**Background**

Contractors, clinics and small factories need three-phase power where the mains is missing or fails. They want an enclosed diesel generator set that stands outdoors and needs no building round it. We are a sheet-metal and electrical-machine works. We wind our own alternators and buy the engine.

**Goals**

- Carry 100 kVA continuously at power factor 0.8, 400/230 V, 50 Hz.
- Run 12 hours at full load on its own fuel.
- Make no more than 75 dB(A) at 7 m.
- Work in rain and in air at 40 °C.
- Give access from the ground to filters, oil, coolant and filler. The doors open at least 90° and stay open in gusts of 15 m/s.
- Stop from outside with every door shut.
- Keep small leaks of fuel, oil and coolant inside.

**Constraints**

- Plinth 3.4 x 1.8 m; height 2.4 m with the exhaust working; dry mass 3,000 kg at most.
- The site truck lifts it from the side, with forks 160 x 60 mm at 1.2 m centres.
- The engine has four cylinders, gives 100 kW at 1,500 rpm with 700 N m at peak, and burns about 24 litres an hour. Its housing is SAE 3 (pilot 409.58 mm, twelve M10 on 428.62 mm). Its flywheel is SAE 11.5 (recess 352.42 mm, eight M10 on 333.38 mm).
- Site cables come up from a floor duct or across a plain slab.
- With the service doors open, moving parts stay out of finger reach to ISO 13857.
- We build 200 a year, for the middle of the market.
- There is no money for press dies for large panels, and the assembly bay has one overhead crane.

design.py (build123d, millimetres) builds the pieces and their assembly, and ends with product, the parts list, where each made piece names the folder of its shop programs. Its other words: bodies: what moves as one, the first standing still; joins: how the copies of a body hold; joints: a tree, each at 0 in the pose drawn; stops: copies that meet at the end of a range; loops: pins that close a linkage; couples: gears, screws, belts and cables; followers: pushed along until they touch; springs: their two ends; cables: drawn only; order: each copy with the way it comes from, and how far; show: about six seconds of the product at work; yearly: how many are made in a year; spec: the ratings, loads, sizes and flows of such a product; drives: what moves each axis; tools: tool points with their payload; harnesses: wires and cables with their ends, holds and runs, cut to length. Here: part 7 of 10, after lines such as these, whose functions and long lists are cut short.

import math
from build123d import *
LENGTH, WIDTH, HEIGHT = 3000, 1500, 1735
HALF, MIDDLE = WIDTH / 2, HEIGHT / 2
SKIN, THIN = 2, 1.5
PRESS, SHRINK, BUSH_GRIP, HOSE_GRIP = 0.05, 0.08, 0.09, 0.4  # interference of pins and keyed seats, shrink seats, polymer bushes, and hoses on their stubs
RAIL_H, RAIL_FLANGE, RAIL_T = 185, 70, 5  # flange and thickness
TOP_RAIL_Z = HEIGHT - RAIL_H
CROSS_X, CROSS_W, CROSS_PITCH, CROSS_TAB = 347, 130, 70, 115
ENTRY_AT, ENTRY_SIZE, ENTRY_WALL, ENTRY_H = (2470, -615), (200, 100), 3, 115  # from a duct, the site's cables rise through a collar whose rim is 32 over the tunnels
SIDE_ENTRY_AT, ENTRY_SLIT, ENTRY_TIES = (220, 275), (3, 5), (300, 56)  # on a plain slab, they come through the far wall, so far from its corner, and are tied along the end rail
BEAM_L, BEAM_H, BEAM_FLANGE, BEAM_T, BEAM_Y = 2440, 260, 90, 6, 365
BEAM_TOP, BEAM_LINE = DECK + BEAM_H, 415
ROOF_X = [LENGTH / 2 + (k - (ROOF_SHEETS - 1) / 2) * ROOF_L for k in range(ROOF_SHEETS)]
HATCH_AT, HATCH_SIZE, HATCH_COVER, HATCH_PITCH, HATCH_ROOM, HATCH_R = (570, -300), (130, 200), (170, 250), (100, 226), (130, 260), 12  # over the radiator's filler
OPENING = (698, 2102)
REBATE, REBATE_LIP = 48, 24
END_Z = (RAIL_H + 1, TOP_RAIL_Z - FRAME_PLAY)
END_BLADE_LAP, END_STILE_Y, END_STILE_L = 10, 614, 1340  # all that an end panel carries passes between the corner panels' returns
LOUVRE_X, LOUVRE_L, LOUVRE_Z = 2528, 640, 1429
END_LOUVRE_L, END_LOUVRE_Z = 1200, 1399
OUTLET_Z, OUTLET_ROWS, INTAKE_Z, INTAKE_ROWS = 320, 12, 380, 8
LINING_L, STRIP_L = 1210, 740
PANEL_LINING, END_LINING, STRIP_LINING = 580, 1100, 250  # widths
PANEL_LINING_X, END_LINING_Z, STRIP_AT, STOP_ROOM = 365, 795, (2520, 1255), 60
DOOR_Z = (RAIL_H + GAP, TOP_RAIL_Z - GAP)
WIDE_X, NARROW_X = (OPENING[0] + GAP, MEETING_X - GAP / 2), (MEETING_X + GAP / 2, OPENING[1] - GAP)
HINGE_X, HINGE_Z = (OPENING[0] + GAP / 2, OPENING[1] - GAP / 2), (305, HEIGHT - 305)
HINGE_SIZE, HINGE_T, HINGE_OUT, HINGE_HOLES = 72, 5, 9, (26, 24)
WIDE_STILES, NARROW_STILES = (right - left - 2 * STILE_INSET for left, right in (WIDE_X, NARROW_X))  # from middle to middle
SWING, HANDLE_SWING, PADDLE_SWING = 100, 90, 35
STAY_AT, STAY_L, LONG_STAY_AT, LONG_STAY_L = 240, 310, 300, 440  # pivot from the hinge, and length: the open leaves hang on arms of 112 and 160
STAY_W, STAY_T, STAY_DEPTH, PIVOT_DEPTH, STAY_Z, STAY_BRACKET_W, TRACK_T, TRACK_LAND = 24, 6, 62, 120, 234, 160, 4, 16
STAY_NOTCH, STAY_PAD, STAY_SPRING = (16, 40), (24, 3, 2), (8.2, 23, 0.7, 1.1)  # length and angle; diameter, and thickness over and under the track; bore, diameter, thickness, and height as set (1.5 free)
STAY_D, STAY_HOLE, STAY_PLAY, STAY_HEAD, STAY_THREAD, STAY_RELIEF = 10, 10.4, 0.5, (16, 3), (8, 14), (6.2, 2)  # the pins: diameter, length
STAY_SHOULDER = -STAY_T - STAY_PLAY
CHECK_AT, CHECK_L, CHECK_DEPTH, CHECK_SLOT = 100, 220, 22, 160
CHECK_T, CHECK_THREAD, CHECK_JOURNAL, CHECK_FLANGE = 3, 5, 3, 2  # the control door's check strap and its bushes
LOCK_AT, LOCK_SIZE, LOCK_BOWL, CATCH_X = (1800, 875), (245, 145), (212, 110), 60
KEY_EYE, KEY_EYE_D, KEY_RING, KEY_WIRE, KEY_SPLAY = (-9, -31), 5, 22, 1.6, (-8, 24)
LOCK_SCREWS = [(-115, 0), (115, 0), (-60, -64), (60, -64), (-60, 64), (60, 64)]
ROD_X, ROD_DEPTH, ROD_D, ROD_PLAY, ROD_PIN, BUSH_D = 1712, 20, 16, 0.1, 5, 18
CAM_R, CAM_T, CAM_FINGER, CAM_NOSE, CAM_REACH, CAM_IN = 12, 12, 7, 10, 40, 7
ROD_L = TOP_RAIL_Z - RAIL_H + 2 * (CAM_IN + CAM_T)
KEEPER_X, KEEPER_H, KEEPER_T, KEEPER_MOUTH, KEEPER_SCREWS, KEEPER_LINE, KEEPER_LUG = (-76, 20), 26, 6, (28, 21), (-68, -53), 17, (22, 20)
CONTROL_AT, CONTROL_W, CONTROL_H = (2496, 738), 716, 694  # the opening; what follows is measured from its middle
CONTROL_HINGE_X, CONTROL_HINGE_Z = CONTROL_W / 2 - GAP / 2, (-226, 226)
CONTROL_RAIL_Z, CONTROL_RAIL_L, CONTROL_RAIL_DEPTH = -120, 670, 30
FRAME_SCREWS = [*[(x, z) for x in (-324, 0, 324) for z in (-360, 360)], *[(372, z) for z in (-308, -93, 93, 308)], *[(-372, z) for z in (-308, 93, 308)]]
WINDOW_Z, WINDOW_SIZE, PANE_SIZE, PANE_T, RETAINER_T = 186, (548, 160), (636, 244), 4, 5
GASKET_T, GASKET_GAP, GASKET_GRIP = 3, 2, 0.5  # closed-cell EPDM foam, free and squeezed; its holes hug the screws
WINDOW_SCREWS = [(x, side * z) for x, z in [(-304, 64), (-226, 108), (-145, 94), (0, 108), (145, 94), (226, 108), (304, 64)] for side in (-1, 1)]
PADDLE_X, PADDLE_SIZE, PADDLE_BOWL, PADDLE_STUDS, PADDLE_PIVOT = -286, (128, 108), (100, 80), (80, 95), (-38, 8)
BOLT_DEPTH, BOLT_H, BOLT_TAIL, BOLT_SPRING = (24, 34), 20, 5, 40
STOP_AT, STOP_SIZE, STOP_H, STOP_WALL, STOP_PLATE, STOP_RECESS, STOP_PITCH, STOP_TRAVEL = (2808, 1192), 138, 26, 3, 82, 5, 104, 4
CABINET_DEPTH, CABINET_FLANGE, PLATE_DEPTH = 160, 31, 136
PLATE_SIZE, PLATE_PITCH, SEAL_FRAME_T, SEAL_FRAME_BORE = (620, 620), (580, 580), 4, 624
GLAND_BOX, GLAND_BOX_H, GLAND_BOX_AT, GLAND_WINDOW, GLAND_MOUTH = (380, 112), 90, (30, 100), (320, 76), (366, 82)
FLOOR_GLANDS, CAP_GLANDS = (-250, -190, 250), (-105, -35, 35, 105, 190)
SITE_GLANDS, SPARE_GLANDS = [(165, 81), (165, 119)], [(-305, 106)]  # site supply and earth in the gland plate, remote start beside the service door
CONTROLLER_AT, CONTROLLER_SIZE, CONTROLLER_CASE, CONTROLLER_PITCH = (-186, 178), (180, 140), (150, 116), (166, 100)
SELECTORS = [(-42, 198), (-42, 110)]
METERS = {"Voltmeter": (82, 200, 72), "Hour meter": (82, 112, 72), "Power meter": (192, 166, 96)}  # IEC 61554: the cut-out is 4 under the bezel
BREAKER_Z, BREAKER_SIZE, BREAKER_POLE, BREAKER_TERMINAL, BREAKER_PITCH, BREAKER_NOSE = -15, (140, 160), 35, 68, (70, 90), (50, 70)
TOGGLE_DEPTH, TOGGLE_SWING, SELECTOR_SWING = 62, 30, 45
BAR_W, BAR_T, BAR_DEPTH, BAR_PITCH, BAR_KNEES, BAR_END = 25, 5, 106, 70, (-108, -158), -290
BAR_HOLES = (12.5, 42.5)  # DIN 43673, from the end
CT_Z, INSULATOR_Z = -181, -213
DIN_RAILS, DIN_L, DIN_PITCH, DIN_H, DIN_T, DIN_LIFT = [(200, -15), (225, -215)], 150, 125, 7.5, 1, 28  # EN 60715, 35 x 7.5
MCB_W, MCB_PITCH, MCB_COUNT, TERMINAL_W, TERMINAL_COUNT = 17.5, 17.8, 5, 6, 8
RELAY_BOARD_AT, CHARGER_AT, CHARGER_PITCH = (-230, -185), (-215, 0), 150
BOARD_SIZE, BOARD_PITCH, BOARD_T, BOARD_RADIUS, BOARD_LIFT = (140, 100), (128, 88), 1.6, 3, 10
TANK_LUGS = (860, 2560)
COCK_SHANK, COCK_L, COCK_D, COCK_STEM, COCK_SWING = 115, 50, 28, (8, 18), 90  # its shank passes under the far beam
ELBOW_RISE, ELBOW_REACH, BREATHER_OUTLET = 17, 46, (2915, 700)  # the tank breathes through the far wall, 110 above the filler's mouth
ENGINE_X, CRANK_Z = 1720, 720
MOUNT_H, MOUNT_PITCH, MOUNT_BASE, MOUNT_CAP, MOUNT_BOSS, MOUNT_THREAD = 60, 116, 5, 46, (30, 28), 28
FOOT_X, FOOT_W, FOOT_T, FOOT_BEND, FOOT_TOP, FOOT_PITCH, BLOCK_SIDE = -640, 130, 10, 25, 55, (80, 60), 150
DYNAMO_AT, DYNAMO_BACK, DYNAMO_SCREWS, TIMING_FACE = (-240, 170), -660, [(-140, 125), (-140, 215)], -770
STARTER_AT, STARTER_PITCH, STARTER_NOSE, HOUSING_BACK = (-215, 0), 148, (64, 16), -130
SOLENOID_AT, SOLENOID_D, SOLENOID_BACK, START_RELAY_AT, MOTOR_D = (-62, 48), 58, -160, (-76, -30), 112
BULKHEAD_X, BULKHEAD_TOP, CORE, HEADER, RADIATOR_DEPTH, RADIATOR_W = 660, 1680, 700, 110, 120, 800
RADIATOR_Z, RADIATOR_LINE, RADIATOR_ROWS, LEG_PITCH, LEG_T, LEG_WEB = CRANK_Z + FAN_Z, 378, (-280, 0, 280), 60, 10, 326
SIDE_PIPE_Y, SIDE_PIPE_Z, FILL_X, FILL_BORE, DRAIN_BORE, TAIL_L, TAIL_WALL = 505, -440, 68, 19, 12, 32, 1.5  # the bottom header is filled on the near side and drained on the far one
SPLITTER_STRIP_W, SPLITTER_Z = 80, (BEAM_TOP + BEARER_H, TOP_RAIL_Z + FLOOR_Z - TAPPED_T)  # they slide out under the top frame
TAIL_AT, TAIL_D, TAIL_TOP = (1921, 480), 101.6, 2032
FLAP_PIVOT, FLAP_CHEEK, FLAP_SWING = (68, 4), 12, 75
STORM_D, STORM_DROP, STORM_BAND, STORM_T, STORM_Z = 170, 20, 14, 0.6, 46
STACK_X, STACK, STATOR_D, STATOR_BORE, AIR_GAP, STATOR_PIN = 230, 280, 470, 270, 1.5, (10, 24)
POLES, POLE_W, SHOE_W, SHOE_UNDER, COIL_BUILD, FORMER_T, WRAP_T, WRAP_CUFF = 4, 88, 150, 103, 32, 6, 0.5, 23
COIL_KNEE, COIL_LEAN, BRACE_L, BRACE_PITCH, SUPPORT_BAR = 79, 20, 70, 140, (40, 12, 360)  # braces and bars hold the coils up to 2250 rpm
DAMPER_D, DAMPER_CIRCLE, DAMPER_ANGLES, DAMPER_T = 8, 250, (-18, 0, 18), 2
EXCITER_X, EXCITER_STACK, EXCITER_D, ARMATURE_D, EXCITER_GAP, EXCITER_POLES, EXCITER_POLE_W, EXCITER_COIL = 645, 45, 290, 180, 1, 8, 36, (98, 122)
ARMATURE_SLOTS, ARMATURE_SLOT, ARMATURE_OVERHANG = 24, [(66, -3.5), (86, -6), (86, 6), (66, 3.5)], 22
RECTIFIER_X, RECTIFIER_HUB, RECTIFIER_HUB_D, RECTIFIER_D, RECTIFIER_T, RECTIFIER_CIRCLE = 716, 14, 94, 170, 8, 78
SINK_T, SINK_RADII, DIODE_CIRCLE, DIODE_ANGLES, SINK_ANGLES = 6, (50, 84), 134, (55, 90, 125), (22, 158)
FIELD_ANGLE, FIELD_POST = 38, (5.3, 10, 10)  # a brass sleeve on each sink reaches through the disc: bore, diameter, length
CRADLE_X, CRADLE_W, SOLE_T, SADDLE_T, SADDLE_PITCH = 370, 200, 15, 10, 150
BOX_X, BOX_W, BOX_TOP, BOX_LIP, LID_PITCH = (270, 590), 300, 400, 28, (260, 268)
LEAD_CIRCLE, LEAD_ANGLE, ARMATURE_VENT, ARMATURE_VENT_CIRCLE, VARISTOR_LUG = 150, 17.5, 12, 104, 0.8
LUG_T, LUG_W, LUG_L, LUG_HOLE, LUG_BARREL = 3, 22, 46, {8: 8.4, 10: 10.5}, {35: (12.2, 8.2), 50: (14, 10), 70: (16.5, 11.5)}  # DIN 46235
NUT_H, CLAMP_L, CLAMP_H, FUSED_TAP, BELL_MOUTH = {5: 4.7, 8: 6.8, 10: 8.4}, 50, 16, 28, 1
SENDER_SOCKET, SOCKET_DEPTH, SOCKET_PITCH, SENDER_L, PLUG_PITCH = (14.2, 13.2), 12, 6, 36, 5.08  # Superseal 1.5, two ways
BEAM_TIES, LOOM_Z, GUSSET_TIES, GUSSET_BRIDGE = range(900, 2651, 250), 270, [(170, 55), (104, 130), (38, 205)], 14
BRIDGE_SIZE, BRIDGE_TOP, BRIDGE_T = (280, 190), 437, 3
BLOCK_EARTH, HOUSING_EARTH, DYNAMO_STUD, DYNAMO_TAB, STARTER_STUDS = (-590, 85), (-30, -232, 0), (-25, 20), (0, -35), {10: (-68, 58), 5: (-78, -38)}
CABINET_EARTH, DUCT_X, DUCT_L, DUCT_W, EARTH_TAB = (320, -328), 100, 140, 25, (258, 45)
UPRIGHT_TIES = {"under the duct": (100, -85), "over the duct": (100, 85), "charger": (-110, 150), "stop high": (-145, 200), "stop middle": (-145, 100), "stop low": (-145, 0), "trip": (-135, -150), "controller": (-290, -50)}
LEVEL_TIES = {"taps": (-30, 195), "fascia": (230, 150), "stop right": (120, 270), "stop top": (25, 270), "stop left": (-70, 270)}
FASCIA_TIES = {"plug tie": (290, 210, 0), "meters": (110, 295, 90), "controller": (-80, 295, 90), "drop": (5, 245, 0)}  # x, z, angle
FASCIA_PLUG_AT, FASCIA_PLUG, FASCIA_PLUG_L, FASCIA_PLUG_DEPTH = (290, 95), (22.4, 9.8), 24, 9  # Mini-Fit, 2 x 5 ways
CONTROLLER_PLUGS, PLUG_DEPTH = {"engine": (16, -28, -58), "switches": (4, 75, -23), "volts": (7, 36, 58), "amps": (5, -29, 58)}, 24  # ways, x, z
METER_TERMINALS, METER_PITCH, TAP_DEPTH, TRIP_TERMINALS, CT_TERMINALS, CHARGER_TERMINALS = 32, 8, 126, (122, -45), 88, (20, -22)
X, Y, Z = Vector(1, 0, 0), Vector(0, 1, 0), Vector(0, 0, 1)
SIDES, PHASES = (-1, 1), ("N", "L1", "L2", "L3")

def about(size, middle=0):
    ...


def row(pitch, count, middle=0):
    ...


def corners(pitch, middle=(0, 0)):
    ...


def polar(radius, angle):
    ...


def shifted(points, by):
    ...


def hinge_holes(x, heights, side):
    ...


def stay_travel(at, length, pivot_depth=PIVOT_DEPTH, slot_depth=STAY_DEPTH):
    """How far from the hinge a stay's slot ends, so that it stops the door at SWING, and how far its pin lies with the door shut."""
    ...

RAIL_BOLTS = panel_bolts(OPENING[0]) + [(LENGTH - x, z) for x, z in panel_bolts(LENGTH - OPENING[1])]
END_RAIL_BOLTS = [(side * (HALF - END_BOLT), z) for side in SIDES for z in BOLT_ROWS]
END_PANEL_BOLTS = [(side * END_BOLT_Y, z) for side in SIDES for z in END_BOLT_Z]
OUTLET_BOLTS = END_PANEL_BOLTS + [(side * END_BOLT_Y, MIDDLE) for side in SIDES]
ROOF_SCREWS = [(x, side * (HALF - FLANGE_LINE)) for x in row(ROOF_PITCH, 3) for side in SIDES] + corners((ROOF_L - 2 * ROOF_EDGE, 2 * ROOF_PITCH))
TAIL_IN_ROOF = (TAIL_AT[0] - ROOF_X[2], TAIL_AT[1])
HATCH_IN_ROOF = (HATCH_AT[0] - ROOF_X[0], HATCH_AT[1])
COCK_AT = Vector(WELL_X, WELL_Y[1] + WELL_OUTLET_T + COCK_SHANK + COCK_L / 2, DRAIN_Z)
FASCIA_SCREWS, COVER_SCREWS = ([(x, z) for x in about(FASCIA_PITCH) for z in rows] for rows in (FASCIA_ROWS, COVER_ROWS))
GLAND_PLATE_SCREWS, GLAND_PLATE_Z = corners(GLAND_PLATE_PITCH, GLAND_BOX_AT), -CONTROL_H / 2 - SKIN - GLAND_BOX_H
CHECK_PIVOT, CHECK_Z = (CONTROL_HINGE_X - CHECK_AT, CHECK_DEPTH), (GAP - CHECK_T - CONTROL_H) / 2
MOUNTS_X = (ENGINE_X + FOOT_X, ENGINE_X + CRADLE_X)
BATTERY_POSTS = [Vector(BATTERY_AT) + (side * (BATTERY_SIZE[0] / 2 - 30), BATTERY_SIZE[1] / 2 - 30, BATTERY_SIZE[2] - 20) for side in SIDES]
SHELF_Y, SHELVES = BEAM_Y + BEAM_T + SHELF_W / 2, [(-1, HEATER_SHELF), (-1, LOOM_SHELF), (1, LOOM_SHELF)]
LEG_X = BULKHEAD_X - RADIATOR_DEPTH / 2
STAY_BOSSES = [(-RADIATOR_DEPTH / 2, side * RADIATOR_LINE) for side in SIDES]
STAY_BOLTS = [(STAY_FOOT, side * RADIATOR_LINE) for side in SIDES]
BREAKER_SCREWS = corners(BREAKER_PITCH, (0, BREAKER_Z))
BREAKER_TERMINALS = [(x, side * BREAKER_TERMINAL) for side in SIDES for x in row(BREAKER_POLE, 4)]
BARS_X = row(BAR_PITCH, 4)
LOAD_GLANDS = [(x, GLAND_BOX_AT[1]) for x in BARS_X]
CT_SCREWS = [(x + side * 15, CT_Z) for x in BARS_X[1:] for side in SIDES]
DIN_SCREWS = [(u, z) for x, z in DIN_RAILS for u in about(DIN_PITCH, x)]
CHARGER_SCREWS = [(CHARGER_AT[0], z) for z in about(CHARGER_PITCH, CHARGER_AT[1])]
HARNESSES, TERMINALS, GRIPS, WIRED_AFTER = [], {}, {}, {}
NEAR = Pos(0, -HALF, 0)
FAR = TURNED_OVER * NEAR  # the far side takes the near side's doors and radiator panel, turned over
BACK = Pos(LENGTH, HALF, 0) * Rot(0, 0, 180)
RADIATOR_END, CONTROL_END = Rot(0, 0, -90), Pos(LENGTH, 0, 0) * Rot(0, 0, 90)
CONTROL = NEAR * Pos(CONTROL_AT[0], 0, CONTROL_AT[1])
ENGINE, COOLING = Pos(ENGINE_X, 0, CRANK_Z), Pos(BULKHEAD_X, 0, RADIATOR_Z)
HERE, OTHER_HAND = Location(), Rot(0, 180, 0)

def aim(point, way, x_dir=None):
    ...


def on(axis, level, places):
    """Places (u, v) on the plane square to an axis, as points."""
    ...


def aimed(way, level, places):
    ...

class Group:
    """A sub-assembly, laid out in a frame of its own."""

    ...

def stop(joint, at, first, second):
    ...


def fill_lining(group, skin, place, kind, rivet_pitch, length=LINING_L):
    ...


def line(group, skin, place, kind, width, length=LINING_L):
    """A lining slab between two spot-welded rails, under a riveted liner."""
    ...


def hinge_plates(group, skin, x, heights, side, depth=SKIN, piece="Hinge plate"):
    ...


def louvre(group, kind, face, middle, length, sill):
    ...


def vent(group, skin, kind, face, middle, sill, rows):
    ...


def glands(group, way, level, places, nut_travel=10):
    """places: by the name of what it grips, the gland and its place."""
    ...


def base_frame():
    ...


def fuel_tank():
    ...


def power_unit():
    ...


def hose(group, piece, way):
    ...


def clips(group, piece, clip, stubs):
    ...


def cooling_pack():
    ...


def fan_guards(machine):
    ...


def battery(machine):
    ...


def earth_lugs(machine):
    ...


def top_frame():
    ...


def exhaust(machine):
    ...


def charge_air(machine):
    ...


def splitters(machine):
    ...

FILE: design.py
def switchgear():
    gear, back = Group("mounting plate", CONTROL), PLATE_DEPTH + SKIN
    plate = gear.put("Mounting plate", Pos(0, PLATE_DEPTH, 0))
    gear.put("Clinch nut M5", aimed(Y, back, BREAKER_SCREWS + CHARGER_SCREWS), Y * 10, press=plate)
    gear.put("Rail standoff", aimed(-Y, back, DIN_SCREWS), Y * 30, press=plate)
    gear.put("Board standoff", aimed(-Y, back, corners(BOARD_PITCH, RELAY_BOARD_AT)), Y * 20, press=plate)
    insulators = [(x, INSULATOR_Z) for x in BARS_X]
    gear.put("Bar insulator", aimed(-Y, PLATE_DEPTH, insulators), -Y * 30)
    gear.screw("Button screw M6x12", Y, back, insulators)
    for phase, x in zip(PHASES[1:], BARS_X[1:]):
        gear.terminal(f"{phase} transformer", gear.put("Current transformer", Pos(x, 0, CT_Z), -Y * 30), "ferrule", (x, CT_TERMINALS, CT_Z + 14), Z, row=X, pitch=METER_PITCH)
    gear.screw("Button screw M4x8", Y, back, CT_SCREWS)
    for piece in ("Inner output bar", "Outer output bar"):
        gear.put(piece, [Pos(0, BAR_DEPTH + BAR_T / 2, 0) * Rot(0, 0, angle) for angle in (0, 180)], Z * 200)
    gear.screw("Button screw M6x12", -Y, BAR_DEPTH, insulators)
    gear.screw("Terminal screw M10x20", -Y, BAR_DEPTH, [(x, BAR_END + BAR_HOLES[0]) for x in BARS_X], BAR_T, "Brass nut", nut_onward=[-Z * 50])  # for the load cables' lugs
    breaker = gear.put("Main breaker", Pos(0, 0, BREAKER_Z), [Z * 40, -Y * 100])
    toggle = gear.put("Breaker toggle", Pos(0, TOGGLE_DEPTH, BREAKER_Z) * Rot(TOGGLE_SWING / 2, 0, 0), None, "breaker toggle")
    gear.joint("breaker toggle", "frame", (0, TOGGLE_DEPTH, BREAKER_Z), -X, TOGGLE_SWING, holds_by=breaker + toggle)
    gear.screw("Button screw M5x20", -Y, PLATE_DEPTH - 14, BREAKER_SCREWS)
    gear.screw("Terminal screw M8x20", -Y, BAR_DEPTH, shifted(BREAKER_TERMINALS[:4], (0, BREAKER_Z)))
    for phase, (x, z) in zip(PHASES, BREAKER_TERMINALS[4:]):
        gear.lug(f"{phase} pole", 70, 8, (x, BAR_DEPTH + BAR_T, BREAKER_Z + z), -Y, Z)
        gear.terminal(f"{phase} tap", breaker, "ferrule", (x, TAP_DEPTH, BREAKER_Z + BREAKER_SIZE[1] / 2), Z)
    gear.screw("Terminal screw M8x20", -Y, BAR_DEPTH + BAR_T - LUG_T, shifted(BREAKER_TERMINALS[4:], (0, BREAKER_Z)))
    gear.terminal("shunt trip", breaker, "ferrule", (-BREAKER_SIZE[0] / 2, TRIP_TERMINALS[0], BREAKER_Z + TRIP_TERMINALS[1]), -X, row=Z, pitch=METER_PITCH)
    lips = PLATE_DEPTH - DIN_LIFT - DIN_H
    rails = gear.put("DIN rail", [Pos(x, lips, z) for x, z in DIN_RAILS], -Y * 100)
    gear.screw("Button screw M4x8", -Y, lips + DIN_H - DIN_T, DIN_SCREWS)
    for x in row(MCB_PITCH, MCB_COUNT, DIN_RAILS[0][0]):
        gear.put("Miniature breaker", Pos(x, lips, DIN_RAILS[0][1]), -Y * 50, snap=rails[:1])
    strip = gear.put("Terminal strip", Pos(DIN_RAILS[1][0], lips, DIN_RAILS[1][1]), -Y * 50, snap=rails[1:])
    charger = gear.put("Battery charger", Pos(CHARGER_AT[0], PLATE_DEPTH, CHARGER_AT[1]), -Y * 100)
    for name, way in (("below", -Z), ("above", Z)):
        for k, x in enumerate(row(MCB_PITCH, MCB_COUNT, DIN_RAILS[0][0]), 1):
            gear.terminal(f"F{k} {name}", [f"Miniature breaker-{k}"], "ferrule", Vector(x, lips - 20, DIN_RAILS[0][1]) + way * 43, way)
        gear.terminal(f"strip {name}", strip, "ferrule", on(Y, lips - 16, DIN_RAILS)[1] + way * 24, way, row=X, pitch=TERMINAL_W)
        middle = on(Y, PLATE_DEPTH, [CHARGER_AT])[0] + Vector(CHARGER_TERMINALS)
        gear.terminal(f"charger {name}", charger, "ferrule", middle + way * (CHARGER_PITCH / 2 - 10), way, row=X, pitch=METER_PITCH)
    gear.put("Wiring duct", Pos(DUCT_X, PLATE_DEPTH, 0), -Y * 100, glue=plate)
    for ties, along in ((LEVEL_TIES, X), (UPRIGHT_TIES, Z)):
        for name, (x, z) in ties.items():
            gear.grip(f"plate {name}", plate, (x, PLATE_DEPTH - 6, z), along, "tie")
    gear.screw("Button screw M5x10", -Y, PLATE_DEPTH - SKIN, CHARGER_SCREWS)
    gear.put("Relay board", aim((RELAY_BOARD_AT[0], PLATE_DEPTH - BOARD_LIFT, RELAY_BOARD_AT[1]), -Y, X), -Y * 100)
    gear.screw("Button screw M4x8", -Y, PLATE_DEPTH - BOARD_LIFT - BOARD_T, corners(BOARD_PITCH, RELAY_BOARD_AT))
    return gear


def instruments():
    group = Group("instruments", CONTROL * Pos(0, REBATE, 0))
    fascia = group.put("Fascia")
    plate = group.put("Meter plate", Pos(0, -SKIN, 0), -Y * 50, weld=fascia)
    tab = on(Y, SKIN, [EARTH_TAB])[0]
    group.terminal("earth tab", group.put("Earth tab", Pos(tab), Y * 50, weld=fascia), "spade 6.3", tab + (0, 5.6, 8), Z, row=X)
    mouth = on(Y, SKIN + FASCIA_PLUG_DEPTH, [FASCIA_PLUG_AT])[0]
    plug = group.put("Fascia plug", Pos(mouth), Y * 50, glue=fascia)
    group.terminal("fascia plug", plug, "Mini-Fit 2x5", mouth + Z * FASCIA_PLUG_L, Z, row=X, drawn=plug[0])
    group.terminal("fascia socket", plug, "Mini-Fit 2x5", mouth, -Z, row=X)
    for piece, (x, z, bezel) in METERS.items():
        meter, (out, pins) = group.put(piece, Pos(x, -SKIN, z), -Y * 60, snap=plate), (Z, X) if piece == "Power meter" else (-X, Z)
        group.terminal(piece.lower(), meter, "ferrule", Vector(x, METER_TERMINALS - SKIN, z) + out * (bezel / 2 - 2.2), out, row=pins, pitch=METER_PITCH)
    controller = group.put("Controller", Pos(CONTROLLER_AT[0], 0, CONTROLLER_AT[1]), -Y * 60)
    for name, (ways, x, z) in CONTROLLER_PLUGS.items():
        out, pins = (X, Z) if x == CONTROLLER_CASE[0] / 2 else (Z * math.copysign(1, z), X)
        group.terminal(f"controller {name}", controller, f"pluggable {PLUG_PITCH} {ways}", (CONTROLLER_AT[0] + x, PLUG_DEPTH, CONTROLLER_AT[1] + z), out, row=pins)
    group.put("Controller face", Pos(CONTROLLER_AT[0], 0, CONTROLLER_AT[1]), None)
    group.screw("Button screw M4x8", Y, SKIN, corners(CONTROLLER_PITCH, CONTROLLER_AT))
    for name, (x, z) in zip(("control switch", "mode switch"), SELECTORS):
        body = group.put("Selector", aim((x, 0, z), -Y, X), -Y * 50)
        knob = group.put("Selector knob", aim((x, 0, z), -Y, X), None, name)
        group.joint(name, "frame", (x, 0, z), Y, SELECTOR_SWING, holds_by=body + knob)
        group.terminal(name, body, "ferrule", (x - 8, 32, z), -X, row=Z, pitch=7)
    group.put("Ring nut", aimed(Y, SKIN, SELECTORS), Y * 50)
    for name, (x, z, angle) in FASCIA_TIES.items():
        along = Z.rotate(Axis.Y, angle)
        group.grip(f"fascia {name}", group.put("Tie mount", aim((x, SKIN, z), Y, along), Y * 50, glue=fascia), (x, SKIN + 10, z), along, "tie")
    group.wire_up("fascia")
    return group


def cabinet():
    group = Group("cabinet", CONTROL)
    shell = group.put("Cabinet")
    hinge_plates(group, shell, CONTROL_HINGE_X, CONTROL_HINGE_Z, 1, 2 * SKIN)
    frame = group.put("Seal frame", Pos(0, REBATE + SKIN, 0), -Y * 100, weld=shell)
    for side in SIDES[::-1]:
        cap = group.put("Cabinet cap" if side > 0 else "Cabinet floor", Pos(0, 0, side * CONTROL_H / 2), Z * side * 50, weld=shell + frame)
        group.put("Clinch nut M5", aimed(Y, 2 * SKIN, [p for p in FRAME_SCREWS if side * p[1] > CONTROL_H / 2]), Y * 10, press=cap)
    group.put("Clinch nut M5", aimed(Y, 2 * SKIN, [p for p in FRAME_SCREWS if abs(p[0]) > CONTROL_W / 2]), Y * 10, press=shell)
    group.put("Plate standoff", aimed(-Y, CABINET_DEPTH, corners(PLATE_PITCH)), Y * 30, press=shell)
    bridge = group.put("Cable bridge", HERE, Y * 50, weld=shell)
    group.put("Gland box", Pos(0, 0, GLAND_PLATE_Z), -Z * 50, weld=cap)
    for phase, x in zip(PHASES, BARS_X):
        group.grip(f"{phase} bridge", bridge, (x, CABINET_DEPTH + BRIDGE_SIZE[1] - 30, BRIDGE_TOP + 7), Y, "tie")
    above = {**{f"{phase} in": ("Cable gland", x) for phase, x in zip(PHASES, CAP_GLANDS)}, "stop gland": ("Small gland", CAP_GLANDS[-1])}
    below = {"far gland": ("Conduit gland", FLOOR_GLANDS[0]), "near gland": ("Conduit gland", FLOOR_GLANDS[1]), "heater gland": ("Small gland", FLOOR_GLANDS[-1])}
    for side, used in zip(SIDES, (below, above)):
        glands(group, Z * side, side * (CONTROL_H / 2 + SKIN), {name: (piece, (x, BAR_DEPTH)) for name, (piece, x) in used.items()}, 50)
    group.put("Gland bung", aimed(-Z, -CONTROL_H / 2, SPARE_GLANDS), -Z * 20, snap=cap)  # the bungs make way for the installer's glands
    plate = group.put("Gland plate", Pos(0, 0, GLAND_PLATE_Z), -Z * 50)
    group.screw("Button screw M5x10", Z, GLAND_PLATE_Z + SKIN, GLAND_PLATE_SCREWS, onward=[Z * 2 * GLAND_BOX_H, -Y * 200])
    for piece, places in (("Large bung", LOAD_GLANDS), ("Plate bung", SITE_GLANDS)):
        group.put(piece, aimed(-Z, GLAND_PLATE_Z, places), -Z * 20, snap=plate)
    stud = group.screw("Brass bolt M10x35", -Y, CABINET_DEPTH - SKIN, [CABINET_EARTH], SKIN, "Brass nut", onward=[-X * 50, Z * 50])
    inside, seat = (on(Y, CABINET_DEPTH + y, [CABINET_EARTH])[0] for y in (-SKIN, NUT_H[10]))
    group.terminal("cabinet stud", stud, "ring M10", inside, -X, row=-Y)
    group.lug("cabinet", 35, 10, seat, Y, -X)
    group.stud_nut(seat, Y)
    group.take(switchgear(), -Y * 160)
    group.screw("Button screw M6x12", -Y, PLATE_DEPTH, corners(PLATE_PITCH))
    group.wire_up("cabinet")
    return group


def jamb_panel(wall, piece, hinge, side):
    skin = wall.put(piece)
    hinge_plates(wall, skin, hinge, HINGE_Z, side)
    return skin


def control_wall():
    wall = Group("control wall", NEAR)
    skin = jamb_panel(wall, "Control panel", HINGE_X[1], 1)
    wall.weld_nuts(skin, -X, LENGTH - SKIN, [(HALF - y, z) for y, z in END_PANEL_BOLTS if y > 0])
    fill = line(wall, skin, Pos(STRIP_AT[0], SKIN, STRIP_AT[1]) * Rot(0, 90, 0), "Stop strip", STRIP_LINING, STRIP_L)
    louvre(wall, "Side", 0, LOUVRE_X, LOUVRE_L, LOUVRE_Z)
    box, floor = Group("emergency stop", NEAR * aim((STOP_AT[0], 0, STOP_AT[1]), -Y, X)), STOP_H - STOP_RECESS
    box.put("Stop surround")
    box.put("Stop plate", Pos(0, 0, floor))
    body = box.put("Stop switch", Pos(0, 0, floor + SKIN))
    button = box.put("Stop button", Pos(0, 0, floor + SKIN), None, "stop button")
    box.put("Ring nut", aim((0, 0, floor - STOP_WALL), -Z), -Z * 50)
    box.joint("stop button", "frame", (0, 0, floor), -Z, STOP_TRAVEL, "slide", holds_by=body + button)
    back = floor + SKIN - 40
    box.terminal("stop switch", body, "ferrule", (0, 0, back), -Z, pins={str(k): box.point(*pin) for k, pin in enumerate(on(Z, back, corners((7, 7))), 1)})
    wall.take(box, -Y * 50)
    wall.put("Tapping screw", aimed(Y, SKIN, [(x, STOP_AT[1]) for x in about(STOP_PITCH, STOP_AT[0])]), Y * 20)
    fill()
    wall.take(cabinet(), Y * 200)
    wall.screw("Button screw M5x10", -Y, 0, shifted(FRAME_SCREWS, CONTROL_AT))
    wall.wire_up("control wall")
    return wall


def intake_wall():
    wall, middle = Group("intake wall", BACK), LENGTH - LOUVRE_X
    skin = jamb_panel(wall, "Intake panel", LENGTH - HINGE_X[1], -1)
    wall.weld_nuts(skin, X, SKIN, [(HALF - y, z) for y, z in END_PANEL_BOLTS if y > 0])
    entry = aim((SIDE_ENTRY_AT[0], SKIN, SIDE_ENTRY_AT[1]), Y, X)
    collar = wall.put("Entry collar", entry, Y * 200, weld=skin)
    breather = aim((LENGTH - BREATHER_OUTLET[0], 0, BREATHER_OUTLET[1]), -Y, Z)
    wall.put("Drain stub", breather, -Y * 70, weld=skin)
    fill = line(wall, skin, Pos(LENGTH - STRIP_AT[0], SKIN, STRIP_AT[1]) * Rot(0, 90, 0), "Strip", STRIP_LINING, STRIP_L)
    vent(wall, skin, "Intake", 0, middle, INTAKE_Z, INTAKE_ROWS)
    fill()
    louvre(wall, "Side", 0, middle, LOUVRE_L, LOUVRE_Z)
    wall.put("Tank breather", breather, -Y * 15)
    wall.put("Entry plug", entry * Pos(0, 0, ENTRY_H), Y * 100, glue=collar)
    return wall


def end_wall():
    wall = Group("end wall", CONTROL_END * Pos(0, -SKIN, 0))
    skin = wall.put("End panel")
    wall.put("End stile", [Pos(0, SKIN, sum(END_Z) / 2) * hand * Pos(END_STILE_Y, 0, 0) for hand in (HERE, OTHER_HAND)], Y * 100, weld=skin)
    line(wall, skin, Pos(0, SKIN, END_LINING_Z) * Rot(0, 90, 0), "End", END_LINING)()
    louvre(wall, "End", 0, 0, END_LOUVRE_L, END_LOUVRE_Z)
    return wall


def outlet_wall():
    wall = Group("outlet wall", RADIATOR_END * Pos(0, -SKIN, 0))
    vent(wall, wall.put("Outlet panel"), "Outlet", 0, 0, OUTLET_Z, OUTLET_ROWS)
    return wall


def bolt_to_rails(machine, level):
    """The corner panels' bolts in the base, or in the top frame; level is that ring's outer flange."""
    for x, side in zip((0, LENGTH), SIDES):
        machine.screw("Panel bolt M10x25", Y * side, side * HALF, [(u, abs(level - z)) for u, z in RAIL_BOLTS])
        machine.screw("Panel bolt M10x25", X * side, x, [(y, abs(level - z)) for y, z in END_RAIL_BOLTS])


def side_walls(machine):
    """Bolted to the base, the four corner panels are the posts that the top frame is landed between."""
    for name, frame, side in (("near", NEAR, -1), ("far", FAR, 1)):
        wall = Group(f"{name} radiator wall", frame)
        skin = jamb_panel(wall, "Radiator panel", HINGE_X[0], -1)
        wall.weld_nuts(skin, X, SKIN, [(HALF - y, z) for y, z in OUTLET_BOLTS if y > 0])
        line(wall, skin, Pos(PANEL_LINING_X, SKIN, MIDDLE), "Panel", PANEL_LINING)()
        machine.take(wall, Y * side * 200)
        machine.take(control_wall() if side < 0 else intake_wall(), Y * side * 200)
    bolt_to_rails(machine, 0)


def service_doors(machine, name, frame):
    wall = Group(name, frame)
    wall.steps = machine.steps
    wide, narrow, handle = (f"{name} {part}" for part in ("wide door", "narrow door", "handle"))
    for door, piece, span, stiles, hinge, side in ((wide, "Wide door", WIDE_X, WIDE_STILES, HINGE_X[0], 1), (narrow, "Narrow door", NARROW_X, NARROW_STILES, HINGE_X[1], -1)):
        leaf = Group(door, frame, door)
        skin = leaf.put(piece)
        hinge_plates(leaf, skin, hinge, [MIDDLE], side, piece="Hinge strip")
        stay, slide, at, length = ("Long door stay", "Long stay track", LONG_STAY_AT, LONG_STAY_L) if door == wide else ("Door stay", "Stay track", STAY_AT, STAY_L)
        track = leaf.put(slide, Pos(hinge, STAY_DEPTH, STAY_Z - STAY_PAD[1]), Y * 100, weld=skin)
        if door == wide:
            astragal = leaf.put("Astragal", Pos(WIDE_X[1] - SKIN, 0, MIDDLE), Y * 60, weld=skin)
        middle = Pos(sum(span) / 2, SKIN, MIDDLE)
        leaf.put("Door stile", [middle * Pos(x, 0, 0) for x in about(stiles)], Y * 100, weld=skin)
        if door == wide:
            leaf.put("Astragal seal", Pos(NARROW_X[0] + 3, 0, MIDDLE), X * 30, glue=astragal)
        else:
            lock = rod_lock(leaf, skin, handle, with_keys=frame is NEAR)
        fill_lining(leaf, skin, middle, piece, stiles)
        hinges(leaf, hinge, HINGE_Z, side)
        wall.take(leaf, -Y * 100)
        wall.screw("Button screw M6x16", -Y, -HINGE_T, hinge_holes(hinge, HINGE_Z, -side))
        pivot, slider = Vector(hinge + side * at, PIVOT_DEPTH, STAY_Z), Vector(hinge + side * stay_travel(at, length)[1], STAY_DEPTH, STAY_Z)
        stay_body, thread_l, under = f"{door} stay", STAY_THREAD[1], slider - Z * (STAY_PAD[1] + TRACK_T)
        link, clear = Group(stay_body, frame * aim(pivot, Z, slider - pivot), stay_body), [Z * 600, Y * 100, -X * (50 if door == wide else 500)]
        pins = link.put("Stay pin", aimed(Z, 0, [(0, 0), (length, 0)]), Z * 30, press=link.put(stay))
        link.put("Stay pad", aim((length, 0, 0), -Z), -Z * 30)
        wall.take(link, [Z * (thread_l - STAY_SHOULDER), Y * 4, *clear])
        off = -Z * (thread_l + 1)
        past_track = [off, Y * 20, X * side * 35, *clear]
        pad = wall.put("Sprung pad", aim(under, -Z), past_track, stay_body)
        wall.put("Stay spring", aim(under - Z * STAY_PAD[2], -Z), past_track, stay_body)
        wall.put("Lock nut M8", aim(under - Z * (STAY_PAD[2] + STAY_SPRING[3]), -Z), past_track, stay_body)
        wall.put("Lock nut M8", aim(pivot + Z * STAY_SHOULDER, -Z), [off, Y * 20, X * side * (STAY_BRACKET_W / 2 + 20), *clear], stay_body)
        wall.joint(door, "frame", (hinge, -HINGE_OUT, HINGE_Z[0]), -Z * side, SWING, holds_by=pad + track, after={handle: HANDLE_SWING, **({narrow: SWING} if door == wide else {})})
        wall.joint(stay_body, "frame", pivot, Z)
        wall.slot(door, stay_body, slider)
        stop(door, SWING, pins[1:], track)
    wall.joint(handle, narrow, (ROD_X, ROD_DEPTH, LOCK_AT[1]), -Z, HANDLE_SWING, holds_by=lock)
    for piece, z, side in (("Lock keeper", RAIL_H, -1), ("Upper lock keeper", TOP_RAIL_Z, 1)):
        wall.put(piece, Pos(ROD_X, 0, z), -Y * 30)
        wall.screw("Button screw M5x12", -Y, SKIN - KEEPER_T, [(ROD_X + x, z + side * KEEPER_LINE) for x in KEEPER_SCREWS])


def hinges(leaf, x, heights, side):
    """Two hinges on the line x, screwed to the door that lies to that side of it."""
    for z in heights:
        place = Pos(x, 0, z) * (HERE if side > 0 else OTHER_HAND)
        leaf.put("Hinge door leaf", place, -Y * 30)
        leaf.put("Hinge frame leaf", place, None, "frame")
    leaf.screw("Button screw M6x16", -Y, -HINGE_T, hinge_holes(x, heights, side))


def rod_lock(leaf, skin, handle, with_keys):
    axis = Pos(ROD_X, ROD_DEPTH, 0)
    for z, side in zip(DOOR_Z, SIDES):
        leaf.put("Rod bush", axis * aim((0, 0, z), Z * side), Z * side * 20, press=skin)
    dish = leaf.put("Lock dish", Pos(LOCK_AT[0], 0, LOCK_AT[1]), -Y * 50)
    lever = leaf.put("Lock handle", axis * Pos(0, 0, LOCK_AT[1]), None, handle)
    leaf.put("Lock frame", Pos(LOCK_AT[0], SKIN, LOCK_AT[1]), Y * 60)
    leaf.screw("Button screw M5x12", -Y, -3, shifted(LOCK_SCREWS, LOCK_AT))
    rod = leaf.put("Lock rod", axis * Pos(0, 0, MIDDLE), Z * (ROD_L + 10), handle)
    for z, side in zip(about(ROD_L - CAM_T, MIDDLE), SIDES):
        leaf.put("Lock cam", axis * Pos(0, 0, z), Z * side * 20, handle)
    leaf.put("Rod pin", [axis * aim((0, -CAM_R, z), Y) for z in (*about(ROD_L - CAM_T, MIDDLE), LOCK_AT[1])], -Y * 40, handle, press=rod)
    if with_keys:
        leaf.put("Keys", Pos(LOCK_AT[0] + CATCH_X, KEY_EYE[0], LOCK_AT[1] + KEY_EYE[1] - (KEY_RING + KEY_EYE_D - KEY_WIRE) / 2 + PRESS), "threaded", linked=dish)
    return dish + lever


def check_bush(group, way, level, at, onward=()):
    bush = group.put("Check bush", aimed(way, level, [at]), [way * 10, *onward], "check strap")
    group.screw("Button screw M5x8", way, level + way.Z * (CHECK_JOURNAL + CHECK_FLANGE), [at], body="check strap", onward=onward)
    return bush


def control_door(machine):
    wall = Group("control bay", CONTROL)
    wall.steps = machine.steps
    wall.take(instruments(), -Y * 120)
    wall.screw("Button screw M5x10", -Y, REBATE, FASCIA_SCREWS)
    wall.put("Control door seal", HERE, -Y * 60, glue=["Seal frame-1"])
    wall.put("Terminal cover", Pos(0, REBATE, 0), -Y * 120)
    wall.screw("Button screw M5x10", -Y, REBATE, COVER_SCREWS)
    leaf = Group("control door", CONTROL, "control door")
    skin = leaf.put("Control door")
    hinge_plates(leaf, skin, CONTROL_HINGE_X, CONTROL_HINGE_Z, -1)
    leaf.put("Control door rail", Pos(0, SKIN, CONTROL_RAIL_Z) * Rot(0, 90, 0), Y * 60, weld=skin)
    for piece, depth in (("Window gasket", SKIN), ("Window pane", SKIN + GASKET_GAP), ("Window retainer", SKIN + GASKET_GAP + PANE_T)):
        leaf.put(piece, Pos(0, depth, WINDOW_Z), Y * 60)
    leaf.screw("Button screw M5x16", -Y, 0, shifted(WINDOW_SCREWS, (0, WINDOW_Z)))
    latch = Pos(PADDLE_X, 0, 0)
    leaf.put("Latch housing", latch, -Y * 60)
    leaf.put("Latch paddle", latch, None, "paddle")
    leaf.put("Latch spring", aim((PADDLE_X + BOLT_TAIL, sum(BOLT_DEPTH) / 2, 0), X), None)
    leaf.put("Lock nut M5", aimed(Y, SKIN, corners(PADDLE_STUDS, (PADDLE_X, 0))), Y * 15)
    leaf.put("Latch bolt", latch, -X * 100, "latch bolt")
    hinges(leaf, CONTROL_HINGE_X, CONTROL_HINGE_Z, -1)
    leaf.put("Check strap", Pos(*CHECK_PIVOT, CHECK_Z) * Rot(0, 0, 180), -Z * 20, "check strap")  # it lies in the gap under the door
    slider = (CHECK_PIVOT[0] - CHECK_L, CHECK_DEPTH)
    stop("control door", SWING, check_bush(leaf, Z, CHECK_Z + CHECK_T, slider), skin)
    wall.take(leaf, [X * 10, -Y * 60])
    wall.steps[-1]["turn"] = {"at": wall.point(-CONTROL_W / 2, BOLT_DEPTH[0], 0), "axis": [0, 0, -1], "angle": 4}  # hooked in by its bolt
    wall.screw("Button screw M6x16", -Y, -HINGE_T, hinge_holes(CONTROL_HINGE_X, CONTROL_HINGE_Z, 1))
    check_bush(wall, -Z, CHECK_Z, CHECK_PIVOT, [-Z * 50, X * 50, Y * 250])
    wall.joint("control door", "frame", (CONTROL_HINGE_X, -HINGE_OUT, CONTROL_HINGE_Z[0]), Z, SWING, holds_by="hand", after={"paddle": PADDLE_SWING})
    wall.joint("check strap", "frame", (*CHECK_PIVOT, CHECK_Z), Z)
    wall.slot("control door", "check strap", (*slider, CHECK_Z))
    wall.joint("paddle", "control door", (PADDLE_X + PADDLE_PIVOT[0], PADDLE_PIVOT[1], 0), -Z, PADDLE_SWING, holds_by="hand")
    wall.joint("latch bolt", "control door", (PADDLE_X, sum(BOLT_DEPTH) / 2, 0), X, 14, "slide")


def roof(machine):
    skins = []
    for k, (x, kind) in enumerate(zip(ROOF_X, ("Hatch roof", "Roof", "Exhaust roof", "Roof")), 1):
        sheet, hatch_screws = Group(f"roof sheet {k}", Pos(x, 0, HEIGHT)), corners(HATCH_PITCH, HATCH_IN_ROOF)
        skin = sheet.put(f"{kind} sheet")
        fill = line(sheet, skin, Rot(-90, 0, 0), "Panel" if kind == "Roof" else kind, PANEL_LINING)
        if kind == "Exhaust roof":
            sheet.put("Weather collar", Pos(*TAIL_IN_ROOF, SKIN), weld=skin)
        if kind == "Hatch roof":
            sheet.put("Clinch nut M6", aimed(-Z, 0, hatch_screws), -Z * 10, press=skin)
            sheet.put("Hatch gasket", Pos(*HATCH_IN_ROOF, SKIN))
            sheet.put("Hatch cover", Pos(*HATCH_IN_ROOF, SKIN + GASKET_GAP))
            sheet.screw("Button screw M6x12", Z, 2 * SKIN + GASKET_GAP, hatch_screws)
        fill()
        machine.take(sheet, Z * 400)
        machine.screw("Washer screw M5x10", Z, HEIGHT + SKIN, shifted(ROOF_SCREWS, (x, 0)))
        skins += skin
    machine.put("Roof sealant", Pos(LENGTH / 2, 0, HEIGHT), "poured", glue=skins)  # gunned in
    machine.put("Storm collar", Pos(*TAIL_AT, HEIGHT + STORM_Z), Z * 300, clamp=["Tail pipe-1"])
    machine.put("Rain cap clamp", Pos(*TAIL_AT, TAIL_TOP), clamp=["Tail pipe-1"])
    machine.put("Rain flap", Pos(*TAIL_AT, TAIL_TOP), None, "rain flap")
    machine.joint("rain flap", "frame", (TAIL_AT[0], TAIL_AT[1] + FLAP_PIVOT[0], TAIL_TOP + FLAP_PIVOT[1]), -X, FLAP_SWING, holds_by="load")

def generator_set():
    machine = Group("generator set")

    def to_beams(xs, thickness, bolt="Hex bolt M10x25", **more):
        for side in SIDES:
            machine.screw(bolt, Z, BEAM_TOP + thickness, [(x, side * BEAM_LINE) for x in xs], thickness + BEAM_T, **more)

    machine.steps = base_frame().steps
    machine.take(fuel_tank(), Z * 300)
    to_beams(TANK_LUGS, RAIL_T)
    cock = machine.put("Drain cock", Pos(COCK_AT), [Y * (COCK_SHANK + 5), -X * 150, Z * 400])
    handle = machine.put("Cock handle", Pos(COCK_AT), None, "drain cock")
    machine.joint("drain cock", "frame", COCK_AT, Z, COCK_SWING, holds_by=cock + handle)
    for seat in [Pos(x, side * BEAM_LINE, BEAM_TOP) for x in MOUNTS_X for side in SIDES]:
        machine.put("Mount base", seat)
        for piece in ("Mount rubber", "Mount cap"):
            machine.put(piece, seat, None)
    to_beams([x for mount in MOUNTS_X for x in about(MOUNT_PITCH, mount)], MOUNT_BASE)
    machine.take(power_unit(), Z * 300)
    for x, thickness in zip(MOUNTS_X, (FOOT_T, SOLE_T)):
        machine.screw("Hex bolt M16x35", Z, BEAM_TOP + MOUNT_H + thickness, [(x, side * BEAM_LINE) for side in SIDES])
    for piece, way in (("Top hose", Z), ("Bottom hose", -Z), ("Feed hose", Z), ("Spill hose", Z)):
        hose(machine, piece, way * 45)
    for piece, way in (("Oil drain hose", Y), ("Coolant drain hose", -Y), ("Fuel drain hose", Y)):
        hose(machine, piece, way * (TAIL_L + 4))
    machine.take(cooling_pack(), [-X * 100, Z * HEIGHT])
    to_beams(about(LEG_PITCH, LEG_X), LEG_T, "Hex bolt M10x35", onward=[Z * 30])
    hose(machine, "Vent hose", X * 40)
    for piece, clip, stubs in (("Top hose", "Coolant clip", ["Radiator-1", "Engine-1"]), ("Bottom hose", "Coolant clip", ["Radiator-1", "Engine-1"]), ("Feed hose", "Small clip", ["Dip tube-1", "Engine-1"]),
                               ("Spill hose", "Small clip", ["Dip tube-2", "Injection pump-1"]), ("Vent hose", "Small clip", ["Radiator-1", "Expansion tank-1"]),
                               ("Oil drain hose", "Drain clip", ["Sump-1", "Drain stub-1"]), ("Coolant drain hose", "Drain clip", ["Radiator-1", "Drain stub-2"]),
                               ("Fuel drain hose", "Drain clip", ["Drain cock-1", "Drain stub-3"])):
        clips(machine, piece, clip, stubs)
    fan_guards(machine)
    charge_air(machine)
    battery(machine)
    earth_lugs(machine)
    side_walls(machine)
    hose(machine, "Breather hose", -Y * (TAIL_L + 4))
    clips(machine, "Breather hose", "Drain clip", ["Tank elbow-1", "Drain stub-4"])
    machine.take(top_frame(), Z * 450)
    bolt_to_rails(machine, HEIGHT)
    head, bosses = RADIATOR_Z + CORE / 2 + HEADER, shifted(STAY_BOSSES, (BULKHEAD_X, 0))
    machine.put("Radiator stay", [Pos(*boss, head) for boss in bosses], [-X * 100, -Z * 100, -X * 550])
    machine.screw("Hex bolt M10x25", Z, head + RAIL_T, bosses)
    machine.screw("Hex bolt M10x25", -Z, SPLITTER_Z[1] - RAIL_T, shifted(STAY_BOLTS, (CROSS_X, 0)))
    splitters(machine)
    exhaust(machine)
    machine.take(outlet_wall(), -X * 200)
    machine.screw("Panel bolt M10x25", -X, -SKIN, OUTLET_BOLTS)
    machine.wire_up("set")
    machine.put("Post cover", aim(BATTERY_POSTS[0], Z, Y), Z * 50, snap=["Plus clamp-1"])
    for piece, level, stud, centre, way, cable in (("Starter boot", HOUSING_BACK + SOLENOID_BACK, STARTER_STUDS[10], STARTER_AT, -X, "starter"), ("Charging boot", DYNAMO_BACK, DYNAMO_STUD, DYNAMO_AT, X, "B+")):
        machine.put(piece, ENGINE * aim(on(X, level, shifted([stud], centre))[0], way, -Y), [way * 30, -Y * 200], snap=[TERMINALS[cable]["on"]])
    box = (ENGINE_X + sum(BOX_X) / 2, 0)
    machine.put("Terminal box lid", Pos(*box, CRANK_Z + BOX_TOP), [Z * 160, -X * 260])
    machine.screw("Button screw M6x12", Z, CRANK_Z + BOX_TOP + SKIN, corners(LID_PITCH, box), onward=[X * 150])
    machine.take(end_wall(), X * 200)
    machine.screw("Panel bolt M10x25", X, LENGTH + SKIN, END_PANEL_BOLTS)
    control_door(machine)
    for name, frame, side, panel in (("near", NEAR, -1, "Radiator panel-1"), ("far", FAR, 1, "Radiator panel-2")):
        machine.put("Door seal", frame * Pos(sum(OPENING) / 2, 0, MIDDLE), Y * side * 60, glue=[panel])
        service_doors(machine, name, frame)
    roof(machine)
    return machine.steps


ORDER = generator_set()


# ======== Harnesses
FREE_LENGTHS = {  # from each end or hold to the next, in the order of the runs
    "Forward diode lead": [65],
    "Reverse diode lead": [65],
    "Field lead plus": [105, 54, 72],
    "Field lead minus": [105, 58, 90],
    "Pole link": [78, 78],
    "Stator lead N": [176],
    "Stator lead L1": [171],
    "Stator lead L2": [171],
    "Stator lead L3": [176],
    "Star point link": [93],
    "Regulator supply": [114, 140, 150, 85],
    "Exciter field": [22, 240, 140, 150, 95, 41, 135],
    "Exciter link": [115],
    "Output cable N": [118, 405, 280, 280],
    "Output cable L1": [118, 495, 280, 273],
    "Output cable L2": [118, 595, 280, 273],
    "Output cable L3": [118, 690, 280, 280],
    "Battery plus": [510],
    "Battery minus": [195],
    "Engine return": [465],
    "Charging cable": [430],
    "Frame earth": [275],
    "Cabinet earth": [535],
    "Near loom": [137, 440, 164, 145, 260, 260, 71, 60, 420, 240, 480, 104, 104, 161, 46, 55, 190, 420, 125, 260, 390, 146, 146, 146, 146, 146, 146, 110],
    "Far loom": [136, 415, 310, 310, 415, 260, 260, 260, 770, 56, 205, 215, 150, 490, 280, 330],
    "Heater cable": [135, 415, 260, 260, 260, 260, 260, 260, 585, 104, 104, 375],
    "Cabinet loom": [90, 170, 42, 100, 80, 105, 150, 175, 120, 150, 350, 41, 80, 70, 65, 70, 70, 75, 80, 90, 95, 75, 50, 50, 65],
    "Voltage tap L1": [325],
    "Voltage tap L2": [280],
    "Voltage tap L3": [275],
    "Cabinet bond": [155],
    "Charger and trip": [54, 38, 90, 90],
    "Stop cable": [240, 145, 100, 100, 120, 105, 105, 150],
    "Controller loom": [95, 280],
    "Fascia loom": [53, 42, 115, 120, 73, 125, 42, 125, 66, 30, 135, 125, 95, 50, 65],
    "Switch links": [21, 60, 60],
}
COLOURS = dict(zip(PHASES, ("blue", "brown", "black", "grey")))
EARTH = "green-yellow"
COIL_ENDS = {"start": -1, "finish": 1}  # the side of its pole at which each comes out


class Harness(Group):
    def __init__(self, name, stage, frame=HERE):
        super().__init__(name, frame)
        self.lengths = iter(FREE_LENGTHS[name if name in FREE_LENGTHS else name.rsplit(" ", 1)[0]])
        self.words = {"name": name, "after": WIRED_AFTER[stage], "ends": {}, "holds": {}, "runs": [], "wires": [], "cables": []}
        HARNESSES.append(self.words)

    def run(self, *stops, **more):
        """Along named ends and holds, and the points that lead it between them."""
        via = []
        for k, stop in enumerate(stops, 1):
            if isinstance(stop, str):
                kind, known = ("ends", TERMINALS) if stop in TERMINALS else ("holds", GRIPS)
                self.words[kind][stop] = known[stop]
                via += [stop, next(self.lengths, 0)] if k < len(stops) else [stop]
            else:
                via.append(self.point(*stop))
        self.words["runs"].append({"via": via, **more})

    def finish(self, stage, *names):
        """These ends and holds are made at a later stage than the rest."""
        for name in names:
            (GRIPS | TERMINALS)[name]["after"] = WIRED_AFTER[stage]

    def wire(self, net, first, second, kind, amps=0):
        self.words["wires"].append([net, *[end if "." in end else f"{end}.1" for end in (first, second)], kind, amps])

    def cable(self, kind, d, first, second, *cores):
        self.words["cables"].append({"kind": kind, "d": d, "from": first, "to": second, "cores": [[net, str(a), str(b), *rest] for net, a, b, *rest in cores]})

    def fork(self, name, at, along):
        GRIPS[name] = {"at": self.point(*at), "along": self.direction(along)}
        return name

    def tie(self, name, copy, at, along):
        self.grip(name, [copy], at, along, "tie")
        return name

    def tape(self, name, copy, at, along, by="tape"):
        GRIPS[name] = {"by": by, "on": copy, "at": self.point(*at), "along": self.direction(along)}
        return name

    def beam_ties(self, side, z, d, xs):
        return [self.tie(f"beam {x}", f"Loom shelf-{SHELVES.index((side, z)) + 1}", (x, side * SHELF_Y, z + d / 2 + 0.5), X) for x in xs]

    def gusset_ties(self, side, d):
        places = [Vector(MOUNTS_X[0] + side * (FOOT_T + d + 1) / 2, -BLOCK_SIDE - FOOT_T - y - GUSSET_BRIDGE / 2, BEAM_TOP + MOUNT_H + FOOT_T + z + GUSSET_BRIDGE / 2) for y, z in GUSSET_TIES]
        return [self.tie(f"gusset {k}", "Foot gusset-2", at, (places[1] - places[0]).normalized()) for k, at in enumerate(places, 1)]


def on_board(board, reference, **more):
    TERMINALS[reference] = {"board": f"{board} board-1", "ref": reference, **more}
    return reference


def round_shaft(x, radius, angle):
    return Vector(x, *polar(radius, angle))


def like_ends(coils):
    """The coils are wound alike. Joined finish to finish and start to start, they make north and south poles in turn."""
    return [("finish", "start")[k % 2] for k in range(coils - 1)]


def rotor_leads():
    """Each phase of the armature comes out twice, to a diode in either sink; the sinks feed the four pole coils in series."""
    tabs, disc = RECTIFIER_X + RECTIFIER_HUB + RECTIFIER_T + SINK_T + 17, RECTIFIER_X + RECTIFIER_HUB
    for kind, turn_by in (("Forward", 0), ("Reverse", 180)):
        for k, angle in enumerate(DIODE_ANGLES, 1):
            lead, angle = Harness(f"{kind} diode lead {k}", "rotor", ENGINE), angle + turn_by
            lead.terminal("armature", ["Armature winding-1"], "lead", round_shaft(EXCITER_X + EXCITER_STACK + ARMATURE_OVERHANG, LEAD_CIRCLE / 2, angle + LEAD_ANGLE), X)
            tab, crown = round_shaft(tabs, DIODE_CIRCLE / 2, angle), round_shaft(tabs, LEAD_CIRCLE / 2, angle + LEAD_ANGLE)
            lead.terminal("diode", [f"{kind} diode-{k}"], "solder", tab, (crown - tab).normalized())
            lead.run("armature", crown - X * 15, "diode")
            lead.wire(f"EXCITER{k}", "armature", "diode", "2.5 mm2 silicone white", 17)
    coil_end, spread = STACK_X + STACK + DAMPER_T + FORMER_T + WRAP_T + COIL_BUILD, 16

    def pole_end(lead, k, turn):
        name = f"{turn} of coil {k % POLES + 1}"
        lead.terminal(name, [f"Pole coil-{k % POLES + 1}"], "lead", round_shaft(coil_end, COIL_KNEE / polar(1, spread)[0], 90 * (k + 1) + spread * COIL_ENDS[turn]), X)
        return name

    for name, angle, pole, banded, colour in (("plus", 0, -1, -10, "red"), ("minus", 180, 2, 205, "black")):
        lead, post = Harness(f"Field lead {name}", "rectifier", ENGINE), round_shaft(disc + RECTIFIER_T - FIELD_POST[2], DIODE_CIRCLE / 2, angle + FIELD_ANGLE)
        vent = round_shaft(0, ARMATURE_VENT_CIRCLE / 2, angle)
        lead.terminal("sink", [f"Field post-{1 if angle else 2}"], "ring M5", post, (vent + X * post.X - post).normalized(), row=-X)
        band = lead.tape("shaft", "Rotor shaft-1", round_shaft(coil_end + 50, 40.5, banded), X)  # glass banding, varnished with the rotor
        putty = lead.tape("vent", "Armature core-1", round_shaft(EXCITER_X + 4, (ARMATURE_VENT_CIRCLE + ARMATURE_VENT) / 2 - 3, angle), X, "glue")
        start = pole_end(lead, pole, "start")
        lead.finish("rotor", putty, band, start)
        lead.run("sink", vent + X * (RECTIFIER_X - 6), putty, band, start)
        lead.wire(f"FIELD_{name.upper()}", "sink", start, f"4 mm2 silicone {colour}", 30)
    for k, turn in enumerate(like_ends(POLES)):
        link, between = Harness(f"Pole link {k + 1}", "rotor", ENGINE), 90 * k + 45 + spread * COIL_ENDS[turn]
        first, second = pole_end(link, k - 1, turn), pole_end(link, k, turn)
        link.run(first, link.tape("shaft", "Rotor shaft-1", round_shaft(coil_end + 26 - 5 * COIL_ENDS[turn], 40.5, between), round_shaft(0, 1, between + 90)), second)
        link.wire(f"POLES{k + 1}", first, second, "4 mm2 silicone white", 30)
